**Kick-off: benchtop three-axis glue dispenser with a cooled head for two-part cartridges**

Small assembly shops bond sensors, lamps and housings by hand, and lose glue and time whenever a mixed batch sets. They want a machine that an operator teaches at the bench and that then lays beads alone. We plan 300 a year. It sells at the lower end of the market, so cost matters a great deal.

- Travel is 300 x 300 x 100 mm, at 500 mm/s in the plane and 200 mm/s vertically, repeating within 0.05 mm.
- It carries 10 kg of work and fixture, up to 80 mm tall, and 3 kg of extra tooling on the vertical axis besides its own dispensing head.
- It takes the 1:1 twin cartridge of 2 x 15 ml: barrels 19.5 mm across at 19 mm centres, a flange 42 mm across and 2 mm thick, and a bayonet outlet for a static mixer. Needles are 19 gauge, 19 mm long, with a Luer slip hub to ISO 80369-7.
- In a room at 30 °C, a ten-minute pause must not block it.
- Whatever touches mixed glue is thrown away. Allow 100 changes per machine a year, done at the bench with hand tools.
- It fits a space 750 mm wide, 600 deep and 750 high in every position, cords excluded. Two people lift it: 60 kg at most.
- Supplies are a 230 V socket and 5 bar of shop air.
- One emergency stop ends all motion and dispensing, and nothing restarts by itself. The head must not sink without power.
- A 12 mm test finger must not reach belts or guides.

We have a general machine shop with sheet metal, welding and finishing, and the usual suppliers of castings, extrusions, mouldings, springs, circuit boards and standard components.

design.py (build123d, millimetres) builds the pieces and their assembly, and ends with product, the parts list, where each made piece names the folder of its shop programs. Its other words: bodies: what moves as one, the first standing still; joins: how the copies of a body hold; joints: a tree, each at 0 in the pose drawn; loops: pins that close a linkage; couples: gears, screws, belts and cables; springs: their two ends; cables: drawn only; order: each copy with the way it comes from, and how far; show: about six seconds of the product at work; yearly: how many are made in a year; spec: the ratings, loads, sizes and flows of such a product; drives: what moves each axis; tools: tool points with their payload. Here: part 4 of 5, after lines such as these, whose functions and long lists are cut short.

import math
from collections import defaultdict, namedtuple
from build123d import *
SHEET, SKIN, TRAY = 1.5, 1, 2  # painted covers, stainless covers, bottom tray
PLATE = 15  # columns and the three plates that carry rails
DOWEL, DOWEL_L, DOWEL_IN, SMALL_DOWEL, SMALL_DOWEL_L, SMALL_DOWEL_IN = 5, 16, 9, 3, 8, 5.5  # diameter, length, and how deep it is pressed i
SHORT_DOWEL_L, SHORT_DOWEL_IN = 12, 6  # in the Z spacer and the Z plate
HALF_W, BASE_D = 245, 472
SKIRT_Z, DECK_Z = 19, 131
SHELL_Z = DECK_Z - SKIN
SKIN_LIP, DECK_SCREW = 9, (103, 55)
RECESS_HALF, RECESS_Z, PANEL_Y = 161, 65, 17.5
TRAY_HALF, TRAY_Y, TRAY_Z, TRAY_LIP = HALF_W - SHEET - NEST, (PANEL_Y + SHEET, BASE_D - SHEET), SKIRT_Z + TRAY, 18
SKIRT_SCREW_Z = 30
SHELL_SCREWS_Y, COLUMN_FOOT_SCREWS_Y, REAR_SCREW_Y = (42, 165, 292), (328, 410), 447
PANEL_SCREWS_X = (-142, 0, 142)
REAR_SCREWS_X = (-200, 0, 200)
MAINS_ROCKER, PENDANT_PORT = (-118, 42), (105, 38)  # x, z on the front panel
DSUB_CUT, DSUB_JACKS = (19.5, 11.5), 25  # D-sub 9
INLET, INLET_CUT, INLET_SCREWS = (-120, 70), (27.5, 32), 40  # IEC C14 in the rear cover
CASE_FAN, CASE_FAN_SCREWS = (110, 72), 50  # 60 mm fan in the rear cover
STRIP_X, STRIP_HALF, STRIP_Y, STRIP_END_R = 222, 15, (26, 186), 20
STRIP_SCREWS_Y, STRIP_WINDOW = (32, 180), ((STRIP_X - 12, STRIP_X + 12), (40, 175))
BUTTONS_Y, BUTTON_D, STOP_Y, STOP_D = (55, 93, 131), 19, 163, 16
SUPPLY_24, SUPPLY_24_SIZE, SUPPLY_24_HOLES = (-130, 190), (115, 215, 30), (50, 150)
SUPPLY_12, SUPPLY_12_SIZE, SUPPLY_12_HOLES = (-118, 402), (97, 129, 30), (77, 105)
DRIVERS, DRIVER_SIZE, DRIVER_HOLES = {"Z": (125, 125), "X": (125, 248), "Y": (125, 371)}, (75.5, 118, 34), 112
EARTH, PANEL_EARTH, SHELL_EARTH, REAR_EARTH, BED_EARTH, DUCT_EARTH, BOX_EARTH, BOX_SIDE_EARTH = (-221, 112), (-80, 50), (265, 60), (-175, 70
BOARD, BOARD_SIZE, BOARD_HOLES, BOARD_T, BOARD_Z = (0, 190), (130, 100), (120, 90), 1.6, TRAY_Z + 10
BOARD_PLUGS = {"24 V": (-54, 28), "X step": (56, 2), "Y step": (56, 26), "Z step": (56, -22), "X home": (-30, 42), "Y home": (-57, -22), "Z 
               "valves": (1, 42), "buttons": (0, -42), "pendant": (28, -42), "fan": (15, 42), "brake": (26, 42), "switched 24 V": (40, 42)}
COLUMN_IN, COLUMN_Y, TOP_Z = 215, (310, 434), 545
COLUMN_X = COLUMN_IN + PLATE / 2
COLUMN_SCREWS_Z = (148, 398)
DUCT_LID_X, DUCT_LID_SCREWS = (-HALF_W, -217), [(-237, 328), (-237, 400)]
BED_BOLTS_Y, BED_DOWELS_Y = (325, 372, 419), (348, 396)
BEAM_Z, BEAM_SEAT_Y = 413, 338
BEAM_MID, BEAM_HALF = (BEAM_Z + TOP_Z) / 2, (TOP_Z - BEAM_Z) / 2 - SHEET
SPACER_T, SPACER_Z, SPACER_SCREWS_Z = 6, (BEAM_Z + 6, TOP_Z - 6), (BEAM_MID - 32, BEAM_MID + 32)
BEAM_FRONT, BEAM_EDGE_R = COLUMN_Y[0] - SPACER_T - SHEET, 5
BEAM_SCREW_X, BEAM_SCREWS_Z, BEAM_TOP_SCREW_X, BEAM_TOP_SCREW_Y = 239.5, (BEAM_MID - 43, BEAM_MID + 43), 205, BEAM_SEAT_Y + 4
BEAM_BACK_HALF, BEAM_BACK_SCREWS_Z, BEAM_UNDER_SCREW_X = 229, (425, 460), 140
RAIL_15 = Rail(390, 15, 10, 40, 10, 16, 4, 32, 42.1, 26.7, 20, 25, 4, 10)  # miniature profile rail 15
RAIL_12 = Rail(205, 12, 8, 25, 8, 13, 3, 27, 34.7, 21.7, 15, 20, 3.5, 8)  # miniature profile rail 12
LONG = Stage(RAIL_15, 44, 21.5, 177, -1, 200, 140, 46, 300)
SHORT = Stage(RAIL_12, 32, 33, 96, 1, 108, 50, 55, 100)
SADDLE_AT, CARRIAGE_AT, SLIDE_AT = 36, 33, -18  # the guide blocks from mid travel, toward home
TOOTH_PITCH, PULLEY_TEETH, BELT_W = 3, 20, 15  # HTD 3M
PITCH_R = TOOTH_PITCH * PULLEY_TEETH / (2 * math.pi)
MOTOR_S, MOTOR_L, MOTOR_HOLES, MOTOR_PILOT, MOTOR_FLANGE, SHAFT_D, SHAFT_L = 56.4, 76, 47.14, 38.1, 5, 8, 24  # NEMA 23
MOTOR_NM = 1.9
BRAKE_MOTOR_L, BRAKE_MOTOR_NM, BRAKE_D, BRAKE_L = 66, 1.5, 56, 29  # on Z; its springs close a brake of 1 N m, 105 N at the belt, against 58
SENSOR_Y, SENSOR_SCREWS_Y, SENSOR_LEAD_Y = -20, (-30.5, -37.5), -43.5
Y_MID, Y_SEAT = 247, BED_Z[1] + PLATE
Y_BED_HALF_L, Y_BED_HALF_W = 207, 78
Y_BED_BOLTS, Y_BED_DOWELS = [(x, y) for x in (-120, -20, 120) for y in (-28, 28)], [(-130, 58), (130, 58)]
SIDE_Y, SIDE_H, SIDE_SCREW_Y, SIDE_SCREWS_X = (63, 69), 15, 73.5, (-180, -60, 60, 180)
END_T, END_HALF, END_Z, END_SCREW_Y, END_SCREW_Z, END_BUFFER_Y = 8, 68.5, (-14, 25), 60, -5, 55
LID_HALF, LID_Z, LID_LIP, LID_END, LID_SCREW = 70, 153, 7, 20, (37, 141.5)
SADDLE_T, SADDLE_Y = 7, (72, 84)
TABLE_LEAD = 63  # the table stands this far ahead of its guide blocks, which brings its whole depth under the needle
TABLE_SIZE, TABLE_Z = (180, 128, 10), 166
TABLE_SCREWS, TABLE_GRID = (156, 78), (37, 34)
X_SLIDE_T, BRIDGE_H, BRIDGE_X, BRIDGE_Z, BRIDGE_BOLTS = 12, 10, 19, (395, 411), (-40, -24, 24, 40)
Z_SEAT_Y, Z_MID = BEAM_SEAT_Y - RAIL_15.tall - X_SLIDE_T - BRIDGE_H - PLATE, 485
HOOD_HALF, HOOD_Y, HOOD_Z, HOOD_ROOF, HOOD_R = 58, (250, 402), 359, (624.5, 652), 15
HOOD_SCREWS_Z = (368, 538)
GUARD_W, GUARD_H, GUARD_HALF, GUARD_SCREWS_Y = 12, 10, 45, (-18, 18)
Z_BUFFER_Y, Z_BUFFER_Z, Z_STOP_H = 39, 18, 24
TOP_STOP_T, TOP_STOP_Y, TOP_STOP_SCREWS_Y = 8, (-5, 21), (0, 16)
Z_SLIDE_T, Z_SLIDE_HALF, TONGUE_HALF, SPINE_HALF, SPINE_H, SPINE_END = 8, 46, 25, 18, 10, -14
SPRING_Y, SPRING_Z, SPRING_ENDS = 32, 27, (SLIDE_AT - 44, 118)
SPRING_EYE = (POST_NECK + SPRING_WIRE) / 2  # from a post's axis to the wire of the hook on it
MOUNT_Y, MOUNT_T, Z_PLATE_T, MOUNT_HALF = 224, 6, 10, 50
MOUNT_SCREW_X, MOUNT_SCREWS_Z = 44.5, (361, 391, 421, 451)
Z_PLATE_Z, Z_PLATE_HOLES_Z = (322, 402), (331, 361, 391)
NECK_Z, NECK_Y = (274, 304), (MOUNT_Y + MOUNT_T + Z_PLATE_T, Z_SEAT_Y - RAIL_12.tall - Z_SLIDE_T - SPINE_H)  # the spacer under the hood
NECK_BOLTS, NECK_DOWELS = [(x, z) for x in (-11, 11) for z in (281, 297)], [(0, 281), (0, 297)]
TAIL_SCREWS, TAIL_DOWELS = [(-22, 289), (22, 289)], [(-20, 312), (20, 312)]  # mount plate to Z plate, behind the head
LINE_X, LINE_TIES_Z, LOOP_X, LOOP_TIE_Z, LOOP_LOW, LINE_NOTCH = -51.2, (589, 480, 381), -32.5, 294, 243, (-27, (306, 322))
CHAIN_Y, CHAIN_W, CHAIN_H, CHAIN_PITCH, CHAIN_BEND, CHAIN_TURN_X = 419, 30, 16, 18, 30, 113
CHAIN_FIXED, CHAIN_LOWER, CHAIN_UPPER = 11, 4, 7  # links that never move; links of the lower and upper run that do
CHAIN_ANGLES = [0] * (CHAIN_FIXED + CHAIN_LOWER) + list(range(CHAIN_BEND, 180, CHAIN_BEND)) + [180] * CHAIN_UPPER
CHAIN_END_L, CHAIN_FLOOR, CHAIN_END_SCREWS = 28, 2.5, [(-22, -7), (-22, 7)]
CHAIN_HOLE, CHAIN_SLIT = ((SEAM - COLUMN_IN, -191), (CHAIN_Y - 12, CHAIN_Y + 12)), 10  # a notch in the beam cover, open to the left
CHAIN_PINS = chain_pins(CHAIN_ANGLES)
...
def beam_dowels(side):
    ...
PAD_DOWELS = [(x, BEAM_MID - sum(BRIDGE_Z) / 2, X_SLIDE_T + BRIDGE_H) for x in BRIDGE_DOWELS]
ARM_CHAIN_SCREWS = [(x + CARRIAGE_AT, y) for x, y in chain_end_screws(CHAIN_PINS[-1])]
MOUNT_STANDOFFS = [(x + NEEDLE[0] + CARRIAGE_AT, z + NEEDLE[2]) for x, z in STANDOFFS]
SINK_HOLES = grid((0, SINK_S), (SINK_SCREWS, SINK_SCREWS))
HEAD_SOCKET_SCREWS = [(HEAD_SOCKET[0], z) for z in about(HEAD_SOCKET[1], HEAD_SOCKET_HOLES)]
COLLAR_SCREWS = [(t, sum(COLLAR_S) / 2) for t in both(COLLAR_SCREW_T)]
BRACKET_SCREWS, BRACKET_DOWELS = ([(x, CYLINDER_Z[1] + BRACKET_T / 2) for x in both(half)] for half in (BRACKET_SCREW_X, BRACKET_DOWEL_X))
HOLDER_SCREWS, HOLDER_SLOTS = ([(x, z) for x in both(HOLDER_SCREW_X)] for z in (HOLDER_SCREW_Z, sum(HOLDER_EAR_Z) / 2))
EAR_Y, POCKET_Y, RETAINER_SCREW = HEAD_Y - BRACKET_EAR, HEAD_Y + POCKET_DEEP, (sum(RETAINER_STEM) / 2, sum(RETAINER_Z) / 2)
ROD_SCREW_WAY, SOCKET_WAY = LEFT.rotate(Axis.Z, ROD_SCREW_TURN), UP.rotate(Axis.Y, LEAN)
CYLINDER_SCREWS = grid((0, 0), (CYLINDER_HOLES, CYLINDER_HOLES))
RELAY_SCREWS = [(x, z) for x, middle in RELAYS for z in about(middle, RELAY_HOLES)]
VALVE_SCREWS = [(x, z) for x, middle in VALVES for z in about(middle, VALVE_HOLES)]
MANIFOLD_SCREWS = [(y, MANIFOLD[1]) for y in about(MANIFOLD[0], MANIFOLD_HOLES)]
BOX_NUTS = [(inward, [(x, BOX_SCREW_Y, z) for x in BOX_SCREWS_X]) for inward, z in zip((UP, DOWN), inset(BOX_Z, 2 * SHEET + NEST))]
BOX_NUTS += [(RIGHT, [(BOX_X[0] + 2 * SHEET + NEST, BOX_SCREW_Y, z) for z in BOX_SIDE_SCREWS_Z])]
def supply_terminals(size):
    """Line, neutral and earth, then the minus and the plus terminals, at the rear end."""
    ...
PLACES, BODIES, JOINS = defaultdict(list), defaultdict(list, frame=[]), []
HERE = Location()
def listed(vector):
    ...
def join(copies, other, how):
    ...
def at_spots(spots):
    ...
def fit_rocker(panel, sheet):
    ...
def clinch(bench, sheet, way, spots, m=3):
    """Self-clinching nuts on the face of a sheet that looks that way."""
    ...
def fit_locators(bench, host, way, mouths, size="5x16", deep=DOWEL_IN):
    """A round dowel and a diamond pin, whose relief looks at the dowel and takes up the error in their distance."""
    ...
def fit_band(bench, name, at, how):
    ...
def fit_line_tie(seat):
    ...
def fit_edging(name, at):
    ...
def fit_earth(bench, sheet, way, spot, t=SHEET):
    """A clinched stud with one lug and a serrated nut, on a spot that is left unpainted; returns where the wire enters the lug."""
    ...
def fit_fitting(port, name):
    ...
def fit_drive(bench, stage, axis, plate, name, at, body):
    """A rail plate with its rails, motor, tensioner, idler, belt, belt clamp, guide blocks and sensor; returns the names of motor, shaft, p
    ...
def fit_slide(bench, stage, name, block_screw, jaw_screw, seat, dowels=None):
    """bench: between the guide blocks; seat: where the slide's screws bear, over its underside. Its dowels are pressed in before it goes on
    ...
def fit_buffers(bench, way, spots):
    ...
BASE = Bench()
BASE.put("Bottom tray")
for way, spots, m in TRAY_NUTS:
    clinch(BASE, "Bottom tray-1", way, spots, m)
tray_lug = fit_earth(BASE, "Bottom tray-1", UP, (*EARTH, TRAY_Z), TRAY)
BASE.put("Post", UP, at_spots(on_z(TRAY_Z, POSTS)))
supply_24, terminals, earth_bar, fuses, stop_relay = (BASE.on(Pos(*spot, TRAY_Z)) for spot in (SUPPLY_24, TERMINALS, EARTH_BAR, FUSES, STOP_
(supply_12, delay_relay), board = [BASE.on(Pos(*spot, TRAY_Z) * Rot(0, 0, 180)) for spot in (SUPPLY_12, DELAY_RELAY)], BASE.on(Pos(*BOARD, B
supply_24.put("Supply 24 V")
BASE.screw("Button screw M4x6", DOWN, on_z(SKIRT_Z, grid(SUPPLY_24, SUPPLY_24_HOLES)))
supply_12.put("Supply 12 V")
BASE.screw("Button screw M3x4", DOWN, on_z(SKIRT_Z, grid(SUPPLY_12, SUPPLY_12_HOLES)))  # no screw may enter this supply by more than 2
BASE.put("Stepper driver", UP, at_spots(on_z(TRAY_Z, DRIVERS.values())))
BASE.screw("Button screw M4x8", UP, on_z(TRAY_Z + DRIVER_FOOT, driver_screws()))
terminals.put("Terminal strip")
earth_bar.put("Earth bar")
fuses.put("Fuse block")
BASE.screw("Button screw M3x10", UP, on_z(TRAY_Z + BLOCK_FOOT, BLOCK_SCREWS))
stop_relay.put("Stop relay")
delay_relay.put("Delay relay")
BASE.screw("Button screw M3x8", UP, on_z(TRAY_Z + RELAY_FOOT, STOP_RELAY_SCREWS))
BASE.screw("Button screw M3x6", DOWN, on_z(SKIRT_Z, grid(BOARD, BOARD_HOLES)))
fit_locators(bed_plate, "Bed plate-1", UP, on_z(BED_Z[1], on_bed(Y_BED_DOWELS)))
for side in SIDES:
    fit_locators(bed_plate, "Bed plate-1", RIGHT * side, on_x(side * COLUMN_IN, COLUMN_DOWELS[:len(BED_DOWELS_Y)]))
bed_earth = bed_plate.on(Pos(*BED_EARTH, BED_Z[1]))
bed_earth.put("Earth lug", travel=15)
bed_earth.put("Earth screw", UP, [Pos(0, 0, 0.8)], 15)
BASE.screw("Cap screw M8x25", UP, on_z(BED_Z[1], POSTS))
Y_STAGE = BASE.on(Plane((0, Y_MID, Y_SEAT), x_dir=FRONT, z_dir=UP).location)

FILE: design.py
TRAINS = {"Y": fit_drive(Y_STAGE.group("Y axis", UP, 110), LONG, "Y", "Y bed", "Motor", SADDLE_AT, "table")}
Y_STAGE.screw("Cap screw M6x20", UP, on_z(-6.5, Y_BED_BOLTS))
BASE.put("Motor hatch", DOWN, travel=10)
BASE.screw("Button screw M3x6", DOWN, on_z(SKIRT_Z - SHEET, HATCH_SCREWS))
for turn in (0, 180):
    half = Y_STAGE.on(Rot(0, 0, turn))
    half.put("Y side", UP, travel=30)
    half.screw("Cap screw M3x8", UP, [(x, SIDE_SCREW_Y, LEDGE_H - 3.5) for x in SIDE_SCREWS_X])
    half.put("Y end", RIGHT, [Pos(Y_BED_HALF_L, 0, 0)], 30)
    half.screw("Countersunk screw M5x20", RIGHT, on_x(Y_BED_HALF_L + END_T, END_SCREWS))
    fit_buffers(half, LEFT, on_x(Y_BED_HALF_L, END_BUFFERS))

# Columns and X axis: the left column goes onto the bed's dowels, the beam onto that column, and the right column closes the frame
X_STAGE = BASE.on(Plane((0, BEAM_SEAT_Y, BEAM_MID), x_dir=LEFT, z_dir=FRONT).location)
for side in SIDES:
    out, bolts = RIGHT * side, on_x(side * (COLUMN_IN + PLATE), COLUMN_BOLTS)
    BASE.put("Column", out, [Pos(side * COLUMN_X, 0, 0)])
    fit_buffers(BASE, -out, on_x(side * COLUMN_IN, COLUMN_BUFFERS))
    BASE.screw("Cap screw M6x25", out, bolts[:len(BED_BOLTS_Y)])
    if side < 0:
        beam = X_STAGE.group("X axis", LEFT, 30)
        TRAINS["X"] = fit_drive(beam, LONG, "X", "Beam plate", "Motor", CARRIAGE_AT, "carriage")
        fit_slide(beam.on(Pos(CARRIAGE_AT, 0, 0), "carriage"), LONG, "X slide", "Cap screw M3x12", "Cap screw M3x16", (X_SLIDE_T - 3,) * 2, PAD_DOWELS)
        for end in SIDES:
            fit_locators(beam, "Beam plate-1", RIGHT * end, beam_dowels(end))
    BASE.screw("Cap screw M6x25", out, bolts[len(BED_BOLTS_Y):])

# The covers of the base
panel = BASE.group("front panel", FRONT, 40)
panel.put("Front panel")
mains_rocker, port = (panel.on(facing(FRONT, (x, PANEL_Y, z))) for x, z in (MAINS_ROCKER, PENDANT_PORT))
fit_rocker(mains_rocker, "Front panel-1")
panel_lug = fit_earth(panel, "Front panel-1", BACK, *on_y(PANEL_Y + SHEET, [PANEL_EARTH]))
port.put("Pendant socket", travel=15)
port.put("Jack post", UP, at_spots((x, 0, 1) for x in both(DSUB_JACKS / 2)), 12)
port.put("Nut M3", DOWN, [facing(DOWN, (x, 0, -SHEET)) * Rot(0, 0, 90) for x in both(DSUB_JACKS / 2)], 12)
BASE.screw("Button screw M3x6", FRONT, on_y(PANEL_Y, [(x, SKIRT_SCREW_Z) for x in PANEL_SCREWS_X]))
shell = BASE.group("shell", FRONT, 490)
shell.put("Base shell")
join(shell.put("Recess frame", BACK), "Base shell-1", "weld")
clinch(shell, "Base shell-1", DOWN, on_z(SHELL_Z - SHEET, DECK_SCREWS))
shell_lug = fit_earth(shell, "Base shell-1", RIGHT, (SHEET - HALF_W, *SHELL_EARTH))
join(shell.put("Deck skin", UP, travel=30), "Base shell-1", "glue")
rear = BASE.group("rear cover", BACK)
rear.put("Rear cover")
clinch(rear, "Rear cover-1", FRONT, on_y(BASE_D - SHEET, INLET_HOLES))
rear_lug = fit_earth(rear, "Rear cover-1", FRONT, *on_y(BASE_D - SHEET, [REAR_EARTH]))
inlet = rear.on(facing(BACK, (INLET[0], BASE_D, INLET[1])) * Rot(0, 0, 180))
inlet.put("Mains inlet", travel=40)
inlet.screw("Countersunk screw M3x8", UP, [(x, 0, 3) for x in both(INLET_SCREWS / 2)])
case_fan, fan_holes = rear.on(facing(FRONT, (CASE_FAN[0], BASE_D - SHEET, CASE_FAN[1]))), grid((0, 0), (CASE_FAN_SCREWS,) * 2)
case_fan.put("Case fan")
case_fan.screw("Button screw M4x20", DOWN, on_z(-SHEET, fan_holes))
case_fan.put("Nut M4", UP, at_spots(on_z(CASE_FAN_T, fan_holes)), 10)
BASE.screw("Black button screw M3x6", BACK, on_y(BASE_D, [(x, SKIRT_SCREW_Z) for x in REAR_SCREWS_X]))
BASE.screw("Black cap screw M3x6", UP, [(*DECK_SCREW, DECK_Z)])
strip = BASE.on(Pos(STRIP_X, 0, DECK_Z)).group("button strip", UP, 40)
strip.put("Button strip")
for y in BUTTONS_Y:
    strip.put("Push button", UP, [Pos(0, y, SHEET)], 35)
    strip.on(Pos(0, y, SHEET)).nut("Button nut", 90)
stop = strip.on(Pos(0, STOP_Y, SHEET))
stop.unit(["Stop button", "Stop head"], travel=35)
stop.nut("Stop nut", 90)
BASE.screw("Button screw M3x6", UP, [(STRIP_X, y, DECK_Z + SHEET) for y in STRIP_SCREWS_Y])

# Saddle, lid and table
fit_slide(Y_STAGE.on(Pos(SADDLE_AT, 0, 0), "table"), LONG, "Saddle", "Cap screw M3x8", "Cap screw M3x10", (SADDLE_T - SADDLE_SINK,) * 2, SADDLE_DOWELS)
lid = BASE.on(Pos(0, Y_MID, LID_Z)).group("lid", UP, 40)
lid.put("Y lid")
join(lid.put("Lid rib", DOWN, travel=25), "Y lid-1", "glue")
for side in SIDES:
    BASE.screw("Black button screw M4x6", BACK * side, [(x, Y_MID + side * LID_HALF_L, LID_SCREW[1]) for x in both(LID_SCREW[0])])
table = BASE.on(Pos(0, Y_MID - SADDLE_AT - TABLE_LEAD, TABLE_Z - TABLE_SIZE[2]), "table")
table.put("Table", UP, travel=30)
table.screw("Black cap screw M4x12", UP, on_z(TABLE_SIZE[2] - 4.5, grid((0, 0), TABLE_SCREWS)))

# The covers of the gantry
for side, name, nuts, turn in ((-1, "Left column cover", BOX_BOLTS, Pos(0, 0, 2 * BEAM_MID) * Rot(0, 180, 0)), (1, "Right column cover", CRADLE_SCREWS, HERE)):
    duct = BASE.group(name.lower(), RIGHT * side, 40)
    clinch(duct, *duct.put(name), LEFT * side, on_x(side * (HALF_W - SHEET), nuts))
    if side < 0:  # mains runs in this one
        duct_lug = fit_earth(duct, f"{name}-1", RIGHT, (SHEET - HALF_W, *DUCT_EARTH))
        clinch(duct, f"{name}-1", DOWN, on_z(TOP_Z - SHEET, DUCT_LID_SCREWS))
        duct.put("Duct lid", travel=10)
        duct.screw("Button screw M3x6", UP, on_z(TOP_Z + SHEET, DUCT_LID_SCREWS))
    BASE.screw("Black button screw M3x6", RIGHT * side, skirt_screws(side, (*SHELL_SCREWS_Y, *COLUMN_FOOT_SCREWS_Y, REAR_SCREW_Y)))
    BASE.screw("Button screw M3x6", FRONT, [(side * COLUMN_X, COLUMN_Y[0], z) for z in COLUMN_SCREWS_Z])
    BASE.put("Cover spacer", FRONT, [Pos(side * COLUMN_X, COLUMN_Y[0] - SPACER_T, 0) * turn], 20)
    BASE.screw("Countersunk screw M4x16", FRONT, [(side * COLUMN_X, COLUMN_Y[0] - SPACER_T, z) for z in SPACER_SCREWS_Z])
BASE.put("Beam back", BACK, travel=125)
BASE.screw("Button screw M3x8", BACK, [(x, COLUMN_Y[1] + SHEET, z) for x in both(COLUMN_X) for z in BEAM_BACK_SCREWS_Z])
BASE.screw("Button screw M3x6", DOWN, [(x, BEAM_SEAT_Y + PLATE / 2, BEAM_Z) for x in both(BEAM_UNDER_SCREW_X)])

# Z axis, hood, beam cover and chain
CARRIAGE = BASE.on(Pos(-CARRIAGE_AT, 0, 0), "carriage")
Z_STAGE = CARRIAGE.on(Plane((0, Z_SEAT_Y, Z_MID), x_dir=UP, z_dir=FRONT).location)
lift = Z_STAGE.group("Z axis", UP, 110)
TRAINS["Z"] = fit_drive(lift, SHORT, "Z", "Carriage plate", "Brake motor", SLIDE_AT, "z slide")
guard, top_stop = (lift.on(Pos(x, 0, 0)) for x in (GUARD_X, TOP_STOP_X))
guard.put("Idler guard", travel=30)
guard.screw("Countersunk screw M4x16", UP, [(0, y, GUARD_H) for y in GUARD_SCREWS_Y])
fit_buffers(guard, RIGHT, [(GUARD_W / 2, y, Z_BUFFER_Z) for y in both(Z_BUFFER_Y)])
top_stop.put("Top stop", travel=30)
top_stop.screw("Cap screw M4x30", UP, [(TOP_STOP_T / 2, y, Z_STOP_H) for y in TOP_STOP_SCREWS_Y])
fit_buffers(top_stop, LEFT, [(0, sum(TOP_STOP_Y) / 2, Z_BUFFER_Z)])
fit_slide(lift.on(Pos(SLIDE_AT, 0, 0), "z slide"), SHORT, "Z slide", "Cap screw M3x8", "Button screw M3x10", (Z_SLIDE_T - 3, Z_SLIDE_T))
for z in LINE_TIES_Z:
    fit_line_tie(lift.on(Pos(z - Z_MID, -LINE_X, 0)))
SLIDE_TOP = RAIL_12.tall + Z_SLIDE_T
lift.on(body="z slide").put("Short spring post", UP, at_spots((SPRING_ENDS[0], y, SLIDE_TOP) for y in both(SPRING_Y)), 15)
lift.put("Long spring post", UP, at_spots((SPRING_ENDS[1], y, 0) for y in both(SPRING_Y)), 40)
SPRINGS = []
for side in SIDES:
    hooks = [(x, side * SPRING_Y, SPRING_Z) for x in inset(SPRING_ENDS, -SPRING_EYE)]
    spring, = lift.put("Balance spring", UP, [facing(RIGHT, hooks[0])], 30)
    SPRINGS.append({"copy": spring, "from": ["z slide", lift.point(hooks[0])], "to": ["carriage", lift.point(hooks[1])]})
CARRIAGE.screw("Cap screw M5x35", BACK, [(x, BEAM_SEAT_Y - RAIL_15.tall, sum(BRIDGE_Z) / 2) for x in BRIDGE_BOLTS])
arm = CARRIAGE.on(Pos(0, 0, CARRIAGE_Z[1])).group("chain arm", UP, 20)
clinch(arm, *arm.put("Chain arm"), DOWN, on_z(0, ARM_CHAIN_SCREWS))
CARRIAGE.screw("Button screw M3x6", UP, [(x, Z_SEAT_Y + PLATE / 2, CARRIAGE_Z[1] + ARM_T) for x in ARM_SCREWS_X])
hood = CARRIAGE.group("hood", UP, 290)
hood.put("Hood")
for side in SIDES:
    join(hood.put("Hood side", RIGHT * side, [Pos(side * (HOOD_HALF - SHEET / 2) - SHEET / 2, 0, 0)], 20), "Hood-1", "weld")
    CARRIAGE.screw("Button screw M3x6", RIGHT * side, [(side * HOOD_HALF, Z_SEAT_Y + PLATE / 2, z) for z in HOOD_SCREWS_Z])
beam_cover = BASE.group("beam cover", [FRONT * 1.2, UP * 3.5, RIGHT * 500])
clinch(beam_cover, *beam_cover.put("Beam cover"), DOWN, on_z(TOP_Z - SHEET, chain_end_screws(CHAIN_PINS[0])))
fit_edging("Chain edging", Pos(0, 0, TOP_Z - SHEET))
BASE.screw("Button screw M3x6", FRONT, [(x, BEAM_FRONT, z) for x in both(BEAM_SCREW_X) for z in BEAM_SCREWS_Z])
BASE.screw("Button screw M3x6", UP, [(x, BEAM_TOP_SCREW_Y, TOP_Z) for x in both(BEAM_TOP_SCREW_X)])
# The first links lie on the beam in every place of X, and count with the frame
LINK_BODIES = ["frame" if k < CHAIN_FIXED else f"link {k + 1}" for k in range(len(CHAIN_ANGLES))]
LINKS = [BASE.on(Pos(x, CHAIN_Y, z) * Rot(0, -angle, 0), body) for (x, z), angle, body in zip(CHAIN_PINS, CHAIN_ANGLES, LINK_BODIES)]
chain_ends = [BASE.on(Pos(x, CHAIN_Y, z), body) for (x, z), body in ((CHAIN_PINS[0], "frame"), (CHAIN_PINS[-1], "carriage"))]
chain = [link.place("Separator link" if k % 2 else "Chain link") for k, link in enumerate(LINKS)]
brackets = [end.place(f"{name} chain end") for end, name in zip(chain_ends, ("Fixed", "Moving"))]
BASE.step(chain + brackets, BACK)
for end, bracket in zip(chain_ends, brackets):
    end.screw("Countersunk screw M3x6", UP, on_z(CHAIN_FLOOR - CHAIN_H / 2, CHAIN_END_SCREWS), 25)
    join(fit_band(end, "Cable tie", HERE, "tied"), bracket, "tie")
mount = CARRIAGE.on(body="z slide")
neck = mount.group("neck", FRONT, 30)
neck.put("Z spacer")
for way, y in zip((FRONT, BACK), NECK_Y):
    fit_locators(neck, "Z spacer-1", way, on_y(y, NECK_DOWELS), "5x12", SHORT_DOWEL_IN)
z_plate = mount.group("Z plate", FRONT, 30)
fit_locators(z_plate, *z_plate.put("Z plate"), FRONT, on_y(MOUNT_Y + MOUNT_T, TAIL_DOWELS), "5x12", SHORT_DOWEL_IN)
mount.screw("Cap screw M5x35", FRONT, on_y(MOUNT_Y + MOUNT_T + 5.5, NECK_BOLTS))
tail = mount.group("mount plate", FRONT, 30)
tail.put("Mount plate")
fit_line_tie(tail.on(Plane((LOOP_X, MOUNT_Y + MOUNT_T, LOOP_TIE_Z), x_dir=UP, z_dir=BACK).location))
mount.screw("Cap screw M4x12", FRONT, on_y(MOUNT_Y + 3, [(x, z) for x in both(MOUNT_SCREW_X) for z in MOUNT_SCREWS_Z if z in Z_PLATE_HOLES_Z] + TAIL_SCREWS))
mount.put("Head standoff", FRONT, [facing(FRONT, spot) for spot in on_y(MOUNT_Y, MOUNT_STANDOFFS)], 20)

# The head
HEAD = BASE.on(Pos(*NEEDLE), "z slide")
TILTED = HEAD.on(Rot(0, LEAN, 0))
HEAD_BACK = HEAD_Y + HEAD_T
plate = HEAD.group("head plate", FRONT, 70)
plate.put("Head plate")
cooler = plate.on(Rot(0, LEAN, 0))
join(cooler.put("Cable bush", BACK, [facing(BACK, (0, HEAD_BACK, LEAD_HOLE_S))], 15), "Head plate-1", "snap")
fit_locators(plate, "Head plate-1", FRONT, on_y(HEAD_Y, BRACKET_DOWELS), "3x8", SMALL_DOWEL_L / 2)
plate.put("Valve retainer", FRONT, travel=10)
plate.screw("Button screw M4x12", BACK, on_y(HEAD_BACK, [RETAINER_SCREW]))
head_socket = plate.on(facing(BACK, *on_y(HEAD_BACK, [HEAD_SOCKET])))
head_socket.put("Head socket", travel=20)
plate.screw("Button screw M3x8", BACK, on_y(HEAD_BACK + 3, HEAD_SOCKET_SCREWS))
SINK_Y = HEAD_BACK + SINK_GAP
cooler.put("Sink spacer", BACK, [facing(BACK, spot) for spot in on_y(HEAD_BACK, SINK_HOLES)], 10)
sink = cooler.group("sink", BACK, 20)
sink.put("Heat sink", BACK, [facing(BACK, (0, SINK_Y, SINK_S))])
join(sink.put("Heat spreader", FRONT, travel=15), "Heat sink-1", "glue")  # with heat-conducting glue; the tile lies in paste
cooler.put("Sink fan", BACK, [facing(BACK, (0, SINK_Y + SINK_H, SINK_S))], 20)
cooler.screw("Cap screw M3x40", BACK, on_y(SINK_Y + SINK_H + SINK_FAN_T, SINK_HOLES))
cooler.put("Cooler tile", FRONT, [facing(FRONT, (0, HEAD_Y, TILE_S))], 20)
cooler.put("Cold block", [UP * 4, FRONT * 35])
cooler.screw("Cap screw M3x20", FRONT, on_y(COLD_Y[0] + 7, COLD_SCREWS), 30)
PROBES = {"Cold block-1": (0, PROBE_Y, COLD_S[1]), "Heat sink-1": (SINK_PROBE_T, SINK_Y + 3, SINK_S + SINK / 2)}
for host, spot in PROBES.items():
    join(cooler.put("Probe", UP, [Pos(*spot)], 20), host, "glue")
cooler.put("Collar saddle", FRONT, travel=30)
cooler.screw("Cap screw M4x16", BACK, on_y(HEAD_BACK, COLLAR_SCREWS))
HEAD.screw("Cap screw M4x12", FRONT, on_y(HEAD_Y + STANDOFF_SINK, STANDOFFS))
HEAD.put("Head plug", LEFT, [facing(BACK, *on_y(HEAD_BACK, [HEAD_SOCKET]))], 20)
for side in ("left", "right"):
    TILTED.put(f"{side.title()} cheek", FRONT, travel=20)
    TILTED.screw("Black cap screw M3x10", FRONT, on_y(COLD_Y[0] - CHEEK_T + 3, CHEEK_SCREWS[side]))
shut_off = HEAD.group("shut-off", FRONT, 50)
pin = shut_off.on(body="pin")
shut_off.step([shut_off.place("Shut-off cylinder"), pin.place("Cylinder rod")], UP)
shut_off.put("Cylinder bracket", UP, travel=15)
shut_off.screw("Cap screw M3x10", UP, on_z(CYLINDER_Z[1] + BRACKET_T - 3, CYLINDER_SCREWS))  # tightened last, with a pin through the retainer
ELBOWS = [shut_off.on(facing(LEFT, (-CYLINDER_S / 2, 0, z)) * Rot(0, 0, turn)) for z, turn in zip(CYLINDER_PORTS, (0, 180))]
for elbow in ELBOWS:
    elbow.step([elbow.place("Throttle elbow"), elbow.place("Throttle needle"), elbow.place("Elbow collar", facing(BACK, (0, ELBOW_L, ELBOW_Z)))], UP, 30)
pin.put("Valve rod", DOWN, travel=12)
HEAD.screw("Cap screw M3x12", FRONT, on_y(EAR_Y, BRACKET_SCREWS), 40)
tip = HEAD.group("outlet", [DOWN * 22, FRONT * 40])
tip.put("Valve body")
tip.put("Pin seal", UP, [Pos(0, 0, VALVE_TOP - SEAL_POCKET[1] + PIN_CORD / 2)], 12)
tip.on(body="pin").put("Shut-off pin", UP, [Pos(0, 0, SEAT_Z)], 20)
join(tip.put("Needle", DOWN, [Pos(0, 0, HUB_Z)], 12), "Valve body-1", "press")
tip.put("Tip holder", DOWN, travel=40)
tip.screw("Cap screw M3x10", FRONT, [(0, -HUB_OD / 2 - 10, HUB_SCREW_Z)])
HEAD.screw("Cap screw M3x12", FRONT, on_y(EAR_Y, HOLDER_SCREWS), 35)
HEAD.on(body="pin").screw("Black cap screw M3x6", ROD_SCREW_WAY, [ROD_SCREW_WAY * (PIN_D / 2 + 6) + UP * ROD_SCREW_Z])
feed = TILTED.group("feed", [UP * 8, FRONT * 70])
feed.put("Barrel")
ram = feed.on(body="feed").group("ram", UP, 160)
ram.put("Feed piston")
ram.put("Piston seal", UP, [Pos(0, 0, sum(PISTON_GROOVE) / 2)], 15)
ram.put("Plunger", DOWN, at_spots((t, 0, PLUNGER_S) for t in both(TWIN_T)), 15)
feed.put("Cap seal", UP, [Pos(0, 0, BARREL_S[1] + 0.6)], 10)
feed.put("Barrel cap", UP, travel=25)
cap_port = feed.on(Pos(0, 0, CAP_S[1]))
cap_port.step([cap_port.place("Cap fitting"), cap_port.place("Cap collar", Pos(0, 0, FITTING_H))], UP, 25)
feed.put("Relief valve", UP, [Pos(0, RELIEF_VALVE_Y, CAP_S[1])], 30)
feed.step([feed.place("Cartridge"), *[feed.place("Cartridge piston", Pos(t, 0, PLUNGER_S), "feed") for t in both(TWIN_T)]], DOWN, 20)
JOINS += [[f"Cartridge piston-{k}", f"Plunger-{k}", "press"] for k in (1, 2)]  # the plungers only push these pistons, which stay in the spent cartridge
feed.put("Union nut", DOWN, travel=100)
join(feed.put("Mixer", DOWN, travel=15), "Cartridge-1", "press")
feed.steps[-1]["turn"] = {"at": TILTED.point((0, 0, 0)), "axis": TILTED.way(UP), "angle": 90}
join(TILTED.put("Collar strap", FRONT, travel=30), "Barrel-1", "clamp")
TILTED.screw("Cap screw M4x16", FRONT, on_y(-STRAP_EAR, COLLAR_SCREWS))

# The side box, the pendant and the cords
back = BASE.group("box back", LEFT, 30)
back.put("Box back")
for way, spots in BOX_NUTS:
    clinch(back, "Box back-1", way, spots)
air_valves, relays = ([back.on(facing(FRONT, (x, BOX_Y[1] - SHEET, z))) for x, z in spots] for spots in (VALVES, RELAYS))
manifold = back.on(facing(LEFT, (BOX_X[1] - SHEET, *MANIFOLD)))
for units, stud, way, spots, grip in ((zip(air_valves, ("Feed valve", "Air valve")), "Stud M3x30", FRONT, on_y(BOX_Y[1], VALVE_SCREWS), VALVE_H),
                                      (zip(relays, ("Relay", "Relay")), "Stud M3x8", FRONT, on_y(BOX_Y[1], RELAY_SCREWS), RELAY_FOOT),
                                      ([(manifold, "Air manifold")], "Stud M3x20", LEFT, on_x(BOX_X[1], MANIFOLD_SCREWS), MANIFOLD_S)):
    join(back.put(stud, -way, [facing(way, spot) for spot in spots], 35), "Box back-1", "press")
    for bench, name in units:
        bench.put(name, travel=35)
    back.put("Nut M3", way, [facing(way, spot) * Pos(0, 0, SHEET + grip) for spot in spots], 20)

box_lug = fit_earth(back, "Box back-1", FRONT, *on_y(BOX_Y[1] - SHEET, [BOX_EARTH]))
air_inlet = back.on(facing(BACK, (AIR_INLET[0], BOX_Y[1], AIR_INLET[1])))
fit_fitting(air_inlet, "Bulkhead fitting")
air_inlet.nut("Panel nut")
BASE.screw("Button screw M3x6", LEFT, on_x(-HALF_W - SHEET, BOX_BOLTS))
for name in ("Upper edging", "Lower edging"):
    fit_edging(name, facing(RIGHT, (-HALF_W - SHEET, 0, 0)))
front = BASE.group("box front", FRONT, 130)
front.put("Box front")
side_lug = fit_earth(front, "Box front-1", RIGHT, (BOX_X[0] + SHEET, *BOX_SIDE_EARTH))
box_rocker, throttle, gauge, regulator, *controllers = (front.on(facing(FRONT, (BOX_MID, BOX_Y[0], z))) for z in (BOX_ROCKER_Z, THROTTLE_Z, GAUGE_Z, REGULATOR_Z, *CONTROLLERS_Z))
sockets, outlets = ([front.on(Pos(*spot, TOP_Z)) for spot in spots] for spots in (BOX_SOCKETS, BOX_OUTLETS))
for socket, outlet in zip(sockets, outlets):
    socket.put("Probe socket", travel=20)
    socket.nut("Panel nut")
    fit_fitting(outlet, "Bulkhead fitting")
    outlet.nut("Panel nut")
fit_rocker(box_rocker, "Box front-1")
for controller in controllers:
    case, window = controller.unit(["Temperature controller", "Controller window"], travel=95)
    join([window], case, "glue")  # it comes fitted
    join(controller.put("Controller clamp", DOWN, travel=115), case, "snap")
throttle.put("Feed throttle", travel=35)
throttle.nut("Panel nut")
case, dial, pointer = gauge.unit(["Gauge", "Gauge dial", "Gauge pointer"], travel=40)
join([case, pointer], dial, "glue")  # the dial comes screwed into the case, and the pointer turns on its spindle
gauge.nut("Gauge ring")
regulator.put("Regulator", DOWN, travel=120)
regulator.put("Regulator ring", travel=40)
for way, z in zip((DOWN, UP), BOX_Z):
    BASE.screw("Button screw M3x6", way, [(x, BOX_SCREW_Y, z) for x in BOX_SCREWS_X])
BASE.screw("Button screw M3x6", LEFT, [(BOX_X[0], BOX_SCREW_Y, z) for z in BOX_SIDE_SCREWS_Z])
BASE.put("Pendant cradle", RIGHT, [Pos(HALF_W, 0, 0)], 20)
BASE.screw("Button screw M3x6", RIGHT, on_x(HALF_W + CRADLE_T, CRADLE_SCREWS), 40)
join(BASE.on(Pos(0, PENDANT_Y, 0)).unit(["Pendant back", "Pendant front"], travel=130)[1:], "Pendant cradle-1", "rests")
BASE.put("Pendant plug", FRONT, [port.at * Pos(0, 0, 1)], 30)
BASE.put("Cord socket", BACK, [inlet.at], 30)
mains_plug = BASE.on(Pos(*MAINS_PLUG, DECK_Z) * Rot(0, 0, 50))
join(mains_plug.put("Mains plug", travel=30), "Deck skin-1", "rests")
fit_band(BASE, "Cord tie", Pos(*CORD_TIE) * Rot(0, 0, 47), "tied")

# ---------------------------------------------------------------- cables and hoses
# A cable of several cores is one line, from plug to plug or to one of its terminals
CABLES = []
BLACK, GREY, RED, BROWN, BLUE, EARTH_GREEN, HOSE = "black rubber", "grey plastic", "red plastic", "brown plastic", "blue plastic", "green plastic", "clear"
DUCT_X, LANE_X, RISER_X, PORT_Y, PORT_Z, BOX_LANE_X = 237, 203, sum(CHAIN_HOLE[0]) / 2, sum(BOX_PORTS[0][0]) / 2, sum(BOX_PORTS[0][1]) / 2, -260
LANE_JOG = 18  # the room that two bends of a wire take


def bent(d, *runs):
    """Points and directions of a cable along corners, which are rounded to a little over three diameters. A run: a body, and its corners."""
    corners = [(body, Vector(*spot)) for body, *spots in runs for spot in spots]
    legs = [b - a for (_, a), (_, b) in zip(corners, corners[1:])]
    wants = [0, *[3.4 * d * math.tan(math.radians(a.get_angle(b)) / 2) for a, b in zip(legs, legs[1:])], 0]
    shares = [min(1, 0.96 * leg.length / (a + b or 1)) for leg, a, b in zip(legs, wants, wants[1:])]
    through = [(*corners[0], legs[0])]
    for k in range(1, len(legs)):
        (body, spot), lead = corners[k], wants[k] * min(shares[k - 1:k + 1])
        through += [(body, spot + leg.normalized() * lead * side, leg) for side, leg in zip(SIDES, legs[k - 1:k + 1])][lead < 0.2:]
    return through + [(*corners[-1], legs[-1])]


def lay(d, finish, through):
    CABLES.append({"d": d, "finish": finish, "through": [[body, listed(spot), listed(way.normalized())] for body, spot, way in through]})


def wire(d, finish, *corners):
    lay(d, finish, bent(d, ("frame", *corners)))


def cord(d, finish, first, spots, last):
    """A loose cord through points; first and last: how it leaves and how it arrives."""
    spots = [Vector(*spot) for spot in spots]
    ways = [first, *[(b - a).normalized() + (c - b).normalized() for a, b, c in zip(spots, spots[1:], spots[2:])], last]
    lay(d, finish, [("frame", spot, way) for spot, way in zip(spots, ways)])


def at_z(spot, z):
    return spot[0], spot[1], z


def at_y(spot, y):
    return spot[0], y, spot[2]


def arch(a, b, z):
    return a, at_z(a, z), at_z(b, z), b


def behind(a, b, y):
    return a, at_y(a, y), at_y(b, y), b


def to_duct(a, z, side, y):
    """From a terminal in the base to the foot of a column's duct: by the lane along the side, unless it lies opposite."""
    turn_in = [(side * LANE_X, a[1] + LANE_JOG * (side * a[0] > LANE_X), z)] if abs(y - a[1]) > LANE_JOG else []
    return a, at_z(a, z), *turn_in, (side * LANE_X, y, z), (side * DUCT_X, y, z)


def to_box(a, z, y):
    low, high = BOX_PORTS[1][1]
    return *to_duct(a, z, -1, y), (-DUCT_X, y, low + 3), (BOX_LANE_X, y, high + 2)


def bight(x, y, z):
    """A U of slack in the side box; y: its two legs; z: its open and its closed end."""
    return (x, y[0], z[0]), (x, y[0], z[1]), (x, y[1], z[1]), (x, y[1], z[0])


def through_chain(d, finish, lane, start, *ends):
    """From the corners in the box or the duct, through the chain, to the runs that follow it. lane: across and up in a link."""
    y, z = lane
    rise = [(RISER_X - z, PORT_Y + y, PORT_Z + z), (RISER_X - z, CHAIN_Y + y, CHAIN_PINS[0][1] + z), (CHAIN_PINS[0][0] - 10, CHAIN_Y + y, CHAIN_PINS[0][1] + z)]
    inside = [(link.body, Vector(*link.point((CHAIN_PITCH / 2, y, z))), Vector(*link.way(RIGHT))) for link in LINKS[CHAIN_FIXED - 1:]]
    top = CHAIN_PINS[-1][1] - z
    leave = ("carriage", (CHAIN_PINS[-1][0] - 10, CHAIN_Y + y, top), (-68 - y, CHAIN_Y + y, top), (-68 - y, HOOD_Y[1] - 20, top))
    lay(d, finish, bent(d, ("frame", *start, (start[-1][0], PORT_Y + y, PORT_Z + z), *rise)) + inside + bent(d, leave, *ends))


def to_head(d, finish, lane, place, start, ahead, *end):
    """On from the chain, down through the ties beside the Z slide, and by a hanging loop to the tie and the notch of the mount plate. place: across and up in the ties; ahead: y, in the head, where it turns.

    The loop rolls by half of Z's move: 16 at the bottom of the stroke, where its moving leg has 20 of straight line to give.
    """
    (across, up), top = place, CHAIN_PINS[-1][1] - lane[1]
    fixed, moving = (LINE_X + across - CARRIAGE_AT, Z_SEAT_Y - MOUNT_H - up), (LOOP_X + across - CARRIAGE_AT, MOUNT_Y + MOUNT_T + MOUNT_H + up)
    low, notch = LOOP_LOW + up, LINE_NOTCH[1][0] + 3 + up
    upper = ("carriage", (fixed[0], Z_SEAT_Y + 40, top), (*fixed, top), (*fixed, HOOD_Z))
    through_chain(d, finish, lane, start, upper, ("z slide", (*fixed, low), (*moving, low), (*moving, notch), (moving[0], NEEDLE[1] + ahead, notch), *end))


def board_plug(name):
    return board.point((*BOARD_PLUGS[name], BOARD_T + BOARD_PLUG_H))


def driver_plug(axis, name):
    return BASE.on(Pos(*DRIVERS[axis], TRAY_Z)).point(DRIVER_PLUGS[name])


def motor_plug(stage_bench, stage, long=MOTOR_L):
    return stage_bench.point((stage.motor * stage.pulleys, MOTOR_PLUG_Y, MOTOR_PLUG_END - long - PLATE))


def sensor_lead(stage_bench, stage):
    return stage_bench.point((stage.sensor, SENSOR_LEAD_Y, 0))


def controller_terminal(k, x, y):
    return controllers[k].point((x, y, -CONTROLLER_DEEP))


# Mains
out_24, out_12 = ([bench.point(spot) for spot in supply_terminals(size)] for bench, size in ((supply_24, SUPPLY_24_SIZE), (supply_12, SUPPLY_12_SIZE)))
poles_in, poles_out = ([terminals.point((x, y, TERMINAL_H)) for y in STRIP_POLES] for x in (-6, 6))  # bridged in pairs: line, line, neutral, neutral
inlet_tabs, mains_tabs, box_tabs = ([bench.point(spot) for spot in spots] for bench, spots in ((inlet, INLET_TABS), (mains_rocker, ROCKER_TABS), (box_rocker, ROCKER_TABS)))
for k, colour in enumerate((BROWN, BLUE)):
    tab, fed, switched = inlet_tabs[1 - k], mains_tabs[k], mains_tabs[k + 2]
    wire(2.6, colour, tab, (fed[0], 90, tab[2]), at_y(fed, 66), fed)
    wire(2.6, colour, switched, at_y(switched, 64), (switched[0], 86, 60), at_z(poles_in[2 * k], 60), poles_in[2 * k])
    wire(2.6, colour, *arch(poles_out[2 * k], out_24[k], 56))
    y = BOX_PORTS[1][0][0] + 5 + 4 * k
    for start, z, lane, tab in ((poles_out[2 * k + 1], 64, y + 44, box_tabs[k]), (out_12[k], 68, y, box_tabs[k + 2])):
        wire(2.6, colour, *to_box(start, z, lane), (BOX_LANE_X + 6, 415 - 4 * k, 450), (BOX_LANE_X, 375, 505), at_y(tab, 375), tab)
    wire(2.2, colour, *behind(box_tabs[k + 2], controller_terminal(0, -15, 15 - 10 * k), 422 + 4 * k))
    wire(2.2, colour, *behind(controller_terminal(0, -15, 15 - 10 * k), controller_terminal(1, -15, 15 - 10 * k), 418 + 4 * k))

# Earth: each wire has a terminal of its own at both ends
ways, bed_lug = [earth_bar.point((0, y, TERMINAL_H)) for y in EARTH_WAYS], bed_earth.point((0, LUG_L, 2.5))
from_bar = lambda k, z: (ways[k], at_z(ways[k], z))
wire(2.6, EARTH_GREEN, *from_bar(0, 50), (tray_lug[0] + 10, tray_lug[1], 50), (tray_lug[0] + 10, *tray_lug[1:]), tray_lug)
wire(2.6, EARTH_GREEN, *from_bar(1, 58), (panel_lug[0] - 10, 80, 58), (panel_lug[0] + 14, 45, 58), (panel_lug[0] + 14, *panel_lug[1:]), panel_lug)
wire(2.6, EARTH_GREEN, *from_bar(2, 66), (-212, 45, 66), (-232, 45, 66), (-222, 297, shell_lug[2]), at_y(shell_lug, 297), shell_lug)  # long enough for the shell to come off
wire(2.6, EARTH_GREEN, *from_bar(3, 70), (-210, bed_lug[1] + 12, 70), (-210, bed_lug[1] + 12, bed_lug[2]), at_y(bed_lug, bed_lug[1] + 12), bed_lug)
wire(2.6, EARTH_GREEN, *arch(ways[4], out_24[2], 58))
wire(2.6, EARTH_GREEN, *arch(ways[5], out_12[2], 62))
wire(2.6, EARTH_GREEN, *from_bar(6, 76), (inlet_tabs[2][0], 400, inlet_tabs[2][2]), inlet_tabs[2])
wire(2.6, EARTH_GREEN, *from_bar(7, 72), (rear_lug[0] + 11, 400, rear_lug[2]), (rear_lug[0] + 11, *rear_lug[1:]), rear_lug)
wire(2.6, EARTH_GREEN, *to_duct(ways[8], 54, -1, 404)[:-1], at_y(duct_lug, 404), duct_lug)
for k, ending in enumerate(([(box_lug[0] + 11, 405, 258), (box_lug[0] + 11, *box_lug[1:]), box_lug], [(-300, 340, 258), (-315, 408, side_lug[2]), at_y(side_lug, 408), side_lug])):
    y = 353 + 3 * k
    wire(2.6, EARTH_GREEN, *to_box(ways[9 + k], 66 - 4 * k, y)[:-1], (-DUCT_X, y, 385), (BOX_LANE_X, y, 355), (BOX_LANE_X - 9, y, 330), (BOX_LANE_X - 9, y, 258), *ending)

# 24 V, signals and motors in the base
stop_end, reset_end = stop.point((0, 0, -STOP_DEEP)), (STRIP_X, BUTTONS_Y[-1], DECK_Z + SHEET - BUTTON_DEEP)
contact_in, contact_out, coil_in, coil_out, hold_in, hold_out = map(stop_relay.point, on_z(STOP_RELAY_H, STOP_RELAY_TERMINALS))
delay_in, delay_out, delay_coil, delay_minus = map(delay_relay.point, on_z(STOP_RELAY_H, RELAY_TERMINALS))
fuse_in, fuse_out = ([fuses.point((x, y, TERMINAL_H)) for y in FUSE_WAYS] for x in FUSE_ENDS)  # drivers, stop circuit, board, 12 V
for k, source in enumerate((*out_24[6:], out_12[5])):
    wire(2.8, RED, *arch(source, fuse_in[k], 76 + 3 * k))
wire(2.8, RED, *arch(fuse_out[0], contact_in, 64))
wire(2.8, RED, *arch(contact_out, driver_plug("Z", "power"), 72))
wire(2.8, RED, *arch(contact_in, delay_in, 60))
wire(2.8, RED, *arch(delay_out, driver_plug("X", "power"), 62))
wire(1.6, RED, *arch(at_y(reset_end, reset_end[1] - 2), delay_coil, 66))
wire(1.6, BLACK, *arch(delay_minus, at_y(driver_plug("Z", "power"), driver_plug("Z", "power")[1] + 4), 66))
wire(1.6, RED, *arch(fuse_out[1], at_y(stop_end, stop_end[1] + 5), 80))
wire(1.6, RED, *arch(at_y(stop_end, stop_end[1] - 5), hold_in, 84))
wire(1.6, RED, *arch(at_y(stop_end, stop_end[1] - 5), at_y(reset_end, reset_end[1] + 2), 92))
wire(1.6, RED, *arch(at_y(reset_end, reset_end[1] - 2), coil_in, 76))
wire(1.6, RED, *arch(hold_out, coil_in, 57))
plug = board_plug("switched 24 V")
wire(1.6, RED, *arch(hold_out, (plug[0] - 4, *plug[1:]), 70))
wire(1.6, BLACK, *arch(coil_out, out_24[5], 68))
wire(2.8, BLACK, *arch(out_24[4], at_y(driver_plug("Z", "power"), driver_plug("Z", "power")[1] + 4), 72))
for (first, second), d in (("ZX", 2.8), ("XY", 4.5)):  # from Z to X the minus alone
    wire(d, BLACK, *arch(driver_plug(first, "power"), driver_plug(second, "power"), 58))
for k, (source, colour) in enumerate(((fuse_out[2], RED), (out_24[3], BLACK))):
    wire(1.6, colour, *arch(source, at_y(board_plug("24 V"), board_plug("24 V")[1] + 4 * k - 2), 66))
for k, axis in enumerate(DRIVERS):
    wire(4, GREY, *arch(board_plug(f"{axis} step"), driver_plug(axis, "step"), 63 + 2 * k))
for k, y in enumerate((*BUTTONS_Y[:-1], STOP_Y)):
    button, plug = (STRIP_X, y, DECK_Z + SHEET - BUTTON_DEEP), board_plug("buttons")
    plug[0] += 5 * k - 5
    for dy, colour in ((-2, GREY), (2, BLACK)):
        wire(1.6, colour, at_y(button, y + dy), (STRIP_X, y + dy, 78 + 3 * k), (160, 100 + dy, 78 + 3 * k), (plug[0] + dy / 2, plug[1], 78 + 3 * k), (plug[0] + dy / 2, *plug[1:]))
socket_end, plug = port.point((0, 0, -DSUB_DEEP)), board_plug("pendant")
wire(4, GREY, socket_end, at_y(socket_end, 46), (socket_end[0] - 28, 52, 58), at_z(plug, 58), plug)
for side, colour in zip(SIDES, (RED, BLACK)):
    fan_end, plug = case_fan.point((-30, 0, CASE_FAN_T / 2 - side)), board_plug("fan")
    plug[0] += side
    wire(1.4, colour, fan_end, (50 - side, *fan_end[1:]), (45 - side, 380, fan_end[2] + 8 + side), at_z(plug, fan_end[2] + 8 + side), plug)
plug, socket_end = driver_plug("Y", "motor"), motor_plug(Y_STAGE, LONG)
wire(4.5, BLACK, plug, at_z(plug, 72), (62, plug[1], 72), (62, socket_end[1], 72), (62, *socket_end[1:]), socket_end)
wire(3, GREY, *arch(board_plug("Y home"), sensor_lead(Y_STAGE, LONG), 70))
socket_end = motor_plug(X_STAGE, LONG)
wire(4.5, BLACK, *to_duct(driver_plug("X", "motor"), 68, 1, 405), (DUCT_X + 1.5, 405, PORT_Z + 3), (COLUMN_IN - 5, 405, PORT_Z + 3), (COLUMN_IN - 5, 405, 424), at_z(socket_end, 424), socket_end)
lead = sensor_lead(X_STAGE, LONG)
wire(3, GREY, *to_duct(board_plug("X home"), 74, -1, 397), (-DUCT_X, 397, PORT_Z), (lead[0], 397, PORT_Z), at_y(lead, 375), lead)

# Z motor, brake and sensor, through the chain
socket_end, lead, top = motor_plug(Z_STAGE, SHORT, BRAKE_MOTOR_L), sensor_lead(Z_STAGE, SHORT), CHAIN_PINS[-1][1]
through_chain(4.5, BLACK, (7.5, 2.6), [*to_duct(driver_plug("Z", "motor"), 74, -1, 408), (-DUCT_X, 408, 440)],
              ("carriage", (socket_end[0] - 16, socket_end[1] - 15, top - 2.6), (socket_end[0] - 16, *socket_end[1:]), socket_end))
through_chain(3, GREY, (6.3, -2.4), [*to_duct(board_plug("Z home"), 71, -1, 403), (-DUCT_X, 403, 440)],
              ("carriage", (ARM_HALF - CARRIAGE_AT, 350, top + 12), (lead[0], 325, top + 2.4), at_y(lead, 325), lead))
brake_end = at_y(Z_STAGE.point((SHORT.pulleys, BRAKE_D / 2, 0)), HOOD_Y[1] - 20)
through_chain(2.5, BLACK, (9.4, -2.4), [*to_duct(board_plug("brake"), 78, -1, 413), (-DUCT_X, 413, 440)], ("carriage", (-77.4, *brake_end[1:]), brake_end))

# In the side box. Each line between its two halves has the slack to let the front be drawn 100 forward
relay_ends = [[relay.point(spot) for spot in on_z(RELAY_H, RELAY_TERMINALS)] for relay in relays]
for k, valve in enumerate(air_valves):
    coil, plug, y = valve.point(VALVE_COIL), board_plug("valves"), 360 + 4 * k
    plug[0] += 5 * k - 2.5
    wire(3, BLACK, *to_box(plug, 60 + 3 * k, y)[:-1], (-DUCT_X, y, 385), (BOX_LANE_X, y, 355), (BOX_LANE_X, 390, coil[2]), at_y(coil, 390), coil)
    output = controller_terminal(k, 15, -15)
    wire(2.5, GREY, output, at_y(output, 419), (-264, 419, output[2]), *bight(-264, (400, 380), (output[2] + 8, output[2] + 58)), (-264, 390, relay_ends[k][2][2]), at_y(relay_ends[k][2], 400), relay_ends[k][2])
    spare = sockets[k].point((0, 0, -SOCKET_DEEP))
    wire(2.5, GREY, spare, at_z(spare, 515), (spare[0], 420, 515), (spare[0], 420, CONTROLLERS_Z[k] + 5), at_y(controller_terminal(k, -15, -15), 420), controller_terminal(k, -15, -15))
wire(2.8, RED, *to_box(fuse_out[3], 72, 380)[:-1], (-DUCT_X, 380, 387), (BOX_LANE_X, 380, 353), (BOX_LANE_X, 380, relay_ends[0][0][2] + 10), at_y(relay_ends[0][0], 395), relay_ends[0][0])
wire(2.8, RED, *behind(relay_ends[0][0], relay_ends[1][0], 402))
air_in, air_out, air_gauge = (regulator.point(spot) for spot in REGULATOR_PORTS)
(feed_in, feed_out, _), (shut_in, *shut_out) = ([valve.point(spot) for spot in VALVE_PORTS] for valve in air_valves)
supply_end, taps = air_inlet.point((0, 0, -BULKHEAD_DEEP)), [manifold.point(spot) for spot in MANIFOLD_PORTS]
wire(HOSE_D, BLUE, supply_end, *arch(at_y(supply_end, taps[4][1]), taps[4], 312))
wire(HOSE_D, BLUE, taps[3], at_z(taps[3], shut_in[2]), at_y(shut_in, taps[3][1]), shut_in)
wire(HOSE_D, BLUE, *arch(taps[2], at_y(air_in, 389), 390), air_in)
wire(HOSE_D, BLUE, *behind(air_gauge, gauge.point((0, 0, -GAUGE_DEEP)), 384))
wire(HOSE_D, BLUE, air_out, at_y(air_out, 384), *bight(-331, (384, 356), (air_out[2], 420))[:-1], at_y(feed_in, 356), feed_in)
side_port = throttle.point((-THROTTLE_D / 2 + 0.5, 0, 7 - THROTTLE_DEEP))
wire(HOSE_D, BLUE, feed_out, *arch(at_y(feed_out, 378), (-324, *side_port[1:]), 470), side_port)
for k, (outlet, bow) in enumerate(zip(outlets, (400, 336))):
    spare = outlet.point((0, 0, -BULKHEAD_DEEP))
    wire(HOSE_D, BLUE, taps[k], at_z(taps[k], 315), (-256, bow, 415), at_z(spare, 500), spare)

# To the head
throttle_end, cap_top = throttle.point((0, 0, -THROTTLE_DEEP)), CAP_S[1] + FITTING_H + COLLAR_H
hose_x, lead_x, behind_arm = HOSE_D / 2 - BUNDLE_HALF, BUNDLE_HALF - 1.25, (ARM_WINDOW[0][0] - ARM_T_HALF) / 2
to_head(HOSE_D, HOSE, (-8.5, 2.6), (hose_x, 10), [throttle_end, at_y(throttle_end, 366), *bight(-264, (366, 403.5), (THROTTLE_Z, 318))[:-1]], 50, HEAD.point((-5, 46, 98)),
        *map(TILTED.point, [(behind_arm, HEAD_BACK + 7, 135), (behind_arm, HEAD_BACK + 7, ARM_TOP), (0, HEAD_BACK + 7, cap_top + 16), (0, 0, cap_top + 16), (0, 0, cap_top)]))
for k, (elbow, lane, turn) in enumerate(zip(ELBOWS, (0.5, -4), ([(-52, 34, 66), (-52, 0, 40)], [(-24, 44, 98), (-24, 40, 122)]))):
    mouth, over, start = elbow.point((0, ELBOW_L + COLLAR_H, ELBOW_Z)), elbow.point((0, ELBOW_L + COLLAR_H + 16, ELBOW_Z)), shut_out[k]
    to_head(HOSE_D, HOSE, (lane, 2.6), (hose_x, 2 + 4 * k), [start, at_y(start, 386), (BOX_LANE_X - 3, 386, start[2]), (BOX_LANE_X - 3, PORT_Y + lane, 440)], 54, *map(HEAD.point, turn), over, mouth)
# Tile, fan and the two probes end in the head's plug, and go on from its socket. Tile and fan share one return, to the 12 V supply's minus.
sink_top, fan_y = SINK_S + SINK / 2, SINK_Y + SINK_H + SINK_FAN_T / 2
leads = [(2, RED, -7, 1.25, [(-2.2, HEAD_BACK + 14, LEAD_HOLE_S + 1), (-2.2, HEAD_Y - 2, LEAD_HOLE_S + 1), (-2.2, HEAD_Y - 2, TILE_S + TILE / 2)]),
         (2, RED, -4.5, 3.75, [(0, fan_y, sink_top + 16), (0, fan_y, sink_top)]),
         (2, GREY, -1, 6, [(2.2, HEAD_BACK + 14, LEAD_HOLE_S), (0, PROBE_Y, LEAD_HOLE_S), (0, PROBE_Y, COLD_S[1] + 2)]),
         (2, GREY, 2, 8, [(SINK_PROBE_T, SINK_Y + 3, sink_top + 14), (SINK_PROBE_T, SINK_Y + 3, sink_top + 2)])]
starts = [[ends[1], at_y(ends[1], 402), (BOX_LANE_X + 3, 402, 430)] for ends in relay_ends]
starts += [[start, at_y(start, 424), (-256, 424, start[2]), *bight(-256, (385, 365), (start[2], start[2] - 25))[1:], (-256, 395, PORT_Z - 22)] for start in (controller_terminal(k, 15, 5) for k in range(2))]
poles = [((1.5 - k) * HEAD_POLE_PITCH, HEAD_SOCKET_SIZE[2] / 2) for k in range(len(leads))]
minus = (poles[0][0], poles[0][1] + HEAD_POLE_PITCH)
into_plug = lambda pole: (HEAD_BACK + pole[1], *[head_socket.point((x, *pole)) for x in (-HEAD_PLUG_L - 5, -HEAD_PLUG_L)])
to_head(2, BLACK, (-9.5, -2.4), (lead_x, 10.25), [*to_duct(out_12[3], 75, -1, 392), (-DUCT_X, 392, 440)], *into_plug(minus))
for start, pole, (d, colour, lane, up, ending) in zip(starts, poles, leads):
    to_head(d, colour, (lane, -2.4), (lead_x, up), start, *into_plug(pole))
    for core, finish, contact, aside in [(d, colour, pole, 0)] if colour == GREY else [(1.3, RED, pole, -0.7), (1.3, BLACK, minus, 0.7)]:
        way_out = [head_socket.point((HEAD_SOCKET_SIZE[0] / 2 + x, *contact)) for x in (0, 6)]
        lay(core, finish, bent(core, ("z slide", *way_out, *[TILTED.point((t + aside, y, s)) for t, y, s in ending])))

# The pendant's cable, in two loops on the deck, and the mains cord
cord(PENDANT_CORD, "#e2601a plastic", FRONT, [port.point((0, 0, DSUB_PLUG_L + 1)), (113, -35, 55), (135, -30, 91), (155, -22, 119), (177, -8, 138), (188, 34, 146), at_z(CORD_TIE, CORD_TIE[2] + PENDANT_CORD / 2), (230, 90, 152), (243, 134, 155),
                                     (238, 168, 159), (208, 191, 160), (170, 182, 158), (130, 158, 152), (114, 114, 147), (134, 66, 144), (172, 46, 141), at_z(CORD_TIE, CORD_TIE[2] - PENDANT_CORD / 2), (232, 104, 142), (247, 138, 146),
                                     (239, 170, 151), (212, 188, 153), (180, 190, 150), (158, 172, 144), (163, 151, 139), (184, 139, 137), (215, 139, 140), (243, 152, 147), (256, 205, 162), (261, 256, 183),
                                     (266, 303, 226), (260, 348, 272), (PENDANT_CABLE_X, PENDANT_Y, PENDANT_Z[0] - PENDANT_TAIL)], UP)
coil = [(-153 + (54 - k % 7) * math.cos(a), 325 + (56 - k % 5) * math.sin(a), DECK_Z + 22 - 0.6 * k) for k in range(24) for a in [math.radians(135 + 45 * k)]]
cord(6.5, BLACK, BACK, [inlet.point((0, 5, CORD_SOCKET_L)), (-118, 548, 105), (-112, 520, 140), (-104, 465, 136), (-112, 425, 136), (-160, 420, 140), (-196, 428, 170), (-180, 434, 212), (-152, 428, 190),
                        (-165, 405, 156), *coil, mains_plug.point((MAINS_PLUG_L, 0, MAINS_PLUG_Z))], Vector(*mains_plug.way(LEFT)))

# ---------------------------------------------------------------- joints and show
DEGREES_PER_MM = 360 / (PULLEY_TEETH * TOOTH_PITCH)
# name, stage's bench, stage, fixed body, moving body, place in the travel, sense along the stage, speed, holding torque
AXES = [("Y", Y_STAGE, LONG, "frame", "table", SADDLE_AT, -1, 500, MOTOR_NM), ("X", X_STAGE, LONG, "frame", "carriage", CARRIAGE_AT, -1, 500, MOTOR_NM),
        ("Z", Z_STAGE, SHORT, "carriage", "z slide", SLIDE_AT, 1, 200, BRAKE_MOTOR_NM)]
JOINTS, COUPLES, DRIVES = [], [], []

for axis, bench, stage, fixed, moving, at, sense, speed, torque in AXES:
    motor, shaft, pulley, idler, belt, jaw = TRAINS[axis]
    JOINTS.append({"name": axis, "type": "slide", "on": fixed, "moves": moving, "at": bench.point((at, 0, stage.rail.height)), "axis": bench.way(RIGHT * sense),
                   "range": [end - sense * at for end in both(stage.travel / 2)]})
    for wheel, end in (("rotor", stage.motor), ("idler", -stage.motor)):
        JOINTS.append({"name": f"{axis} {wheel}", "type": "hinge", "on": fixed, "moves": f"{axis} {wheel}", "at": bench.point((end * stage.pulleys, 0, 0)), "axis": bench.way(UP)})
    COUPLES += [{"follows": f"{axis} rotor", "drive": axis, "ratio": -sense * DEGREES_PER_MM, "between": [pulley, jaw], "belt": belt},
                {"follows": f"{axis} idler", "drive": f"{axis} rotor", "between": [idler, pulley], "belt": belt}]
    force = torque / PITCH_R * 1000  # a stepper at speed gives about half of it
    DRIVES.append({"joint": axis, "by": [motor, shaft], "rated": round(0.48 * force), "peak": round(0.68 * force), "speed": speed, **({"brake": True} if "Brake" in motor else {})})
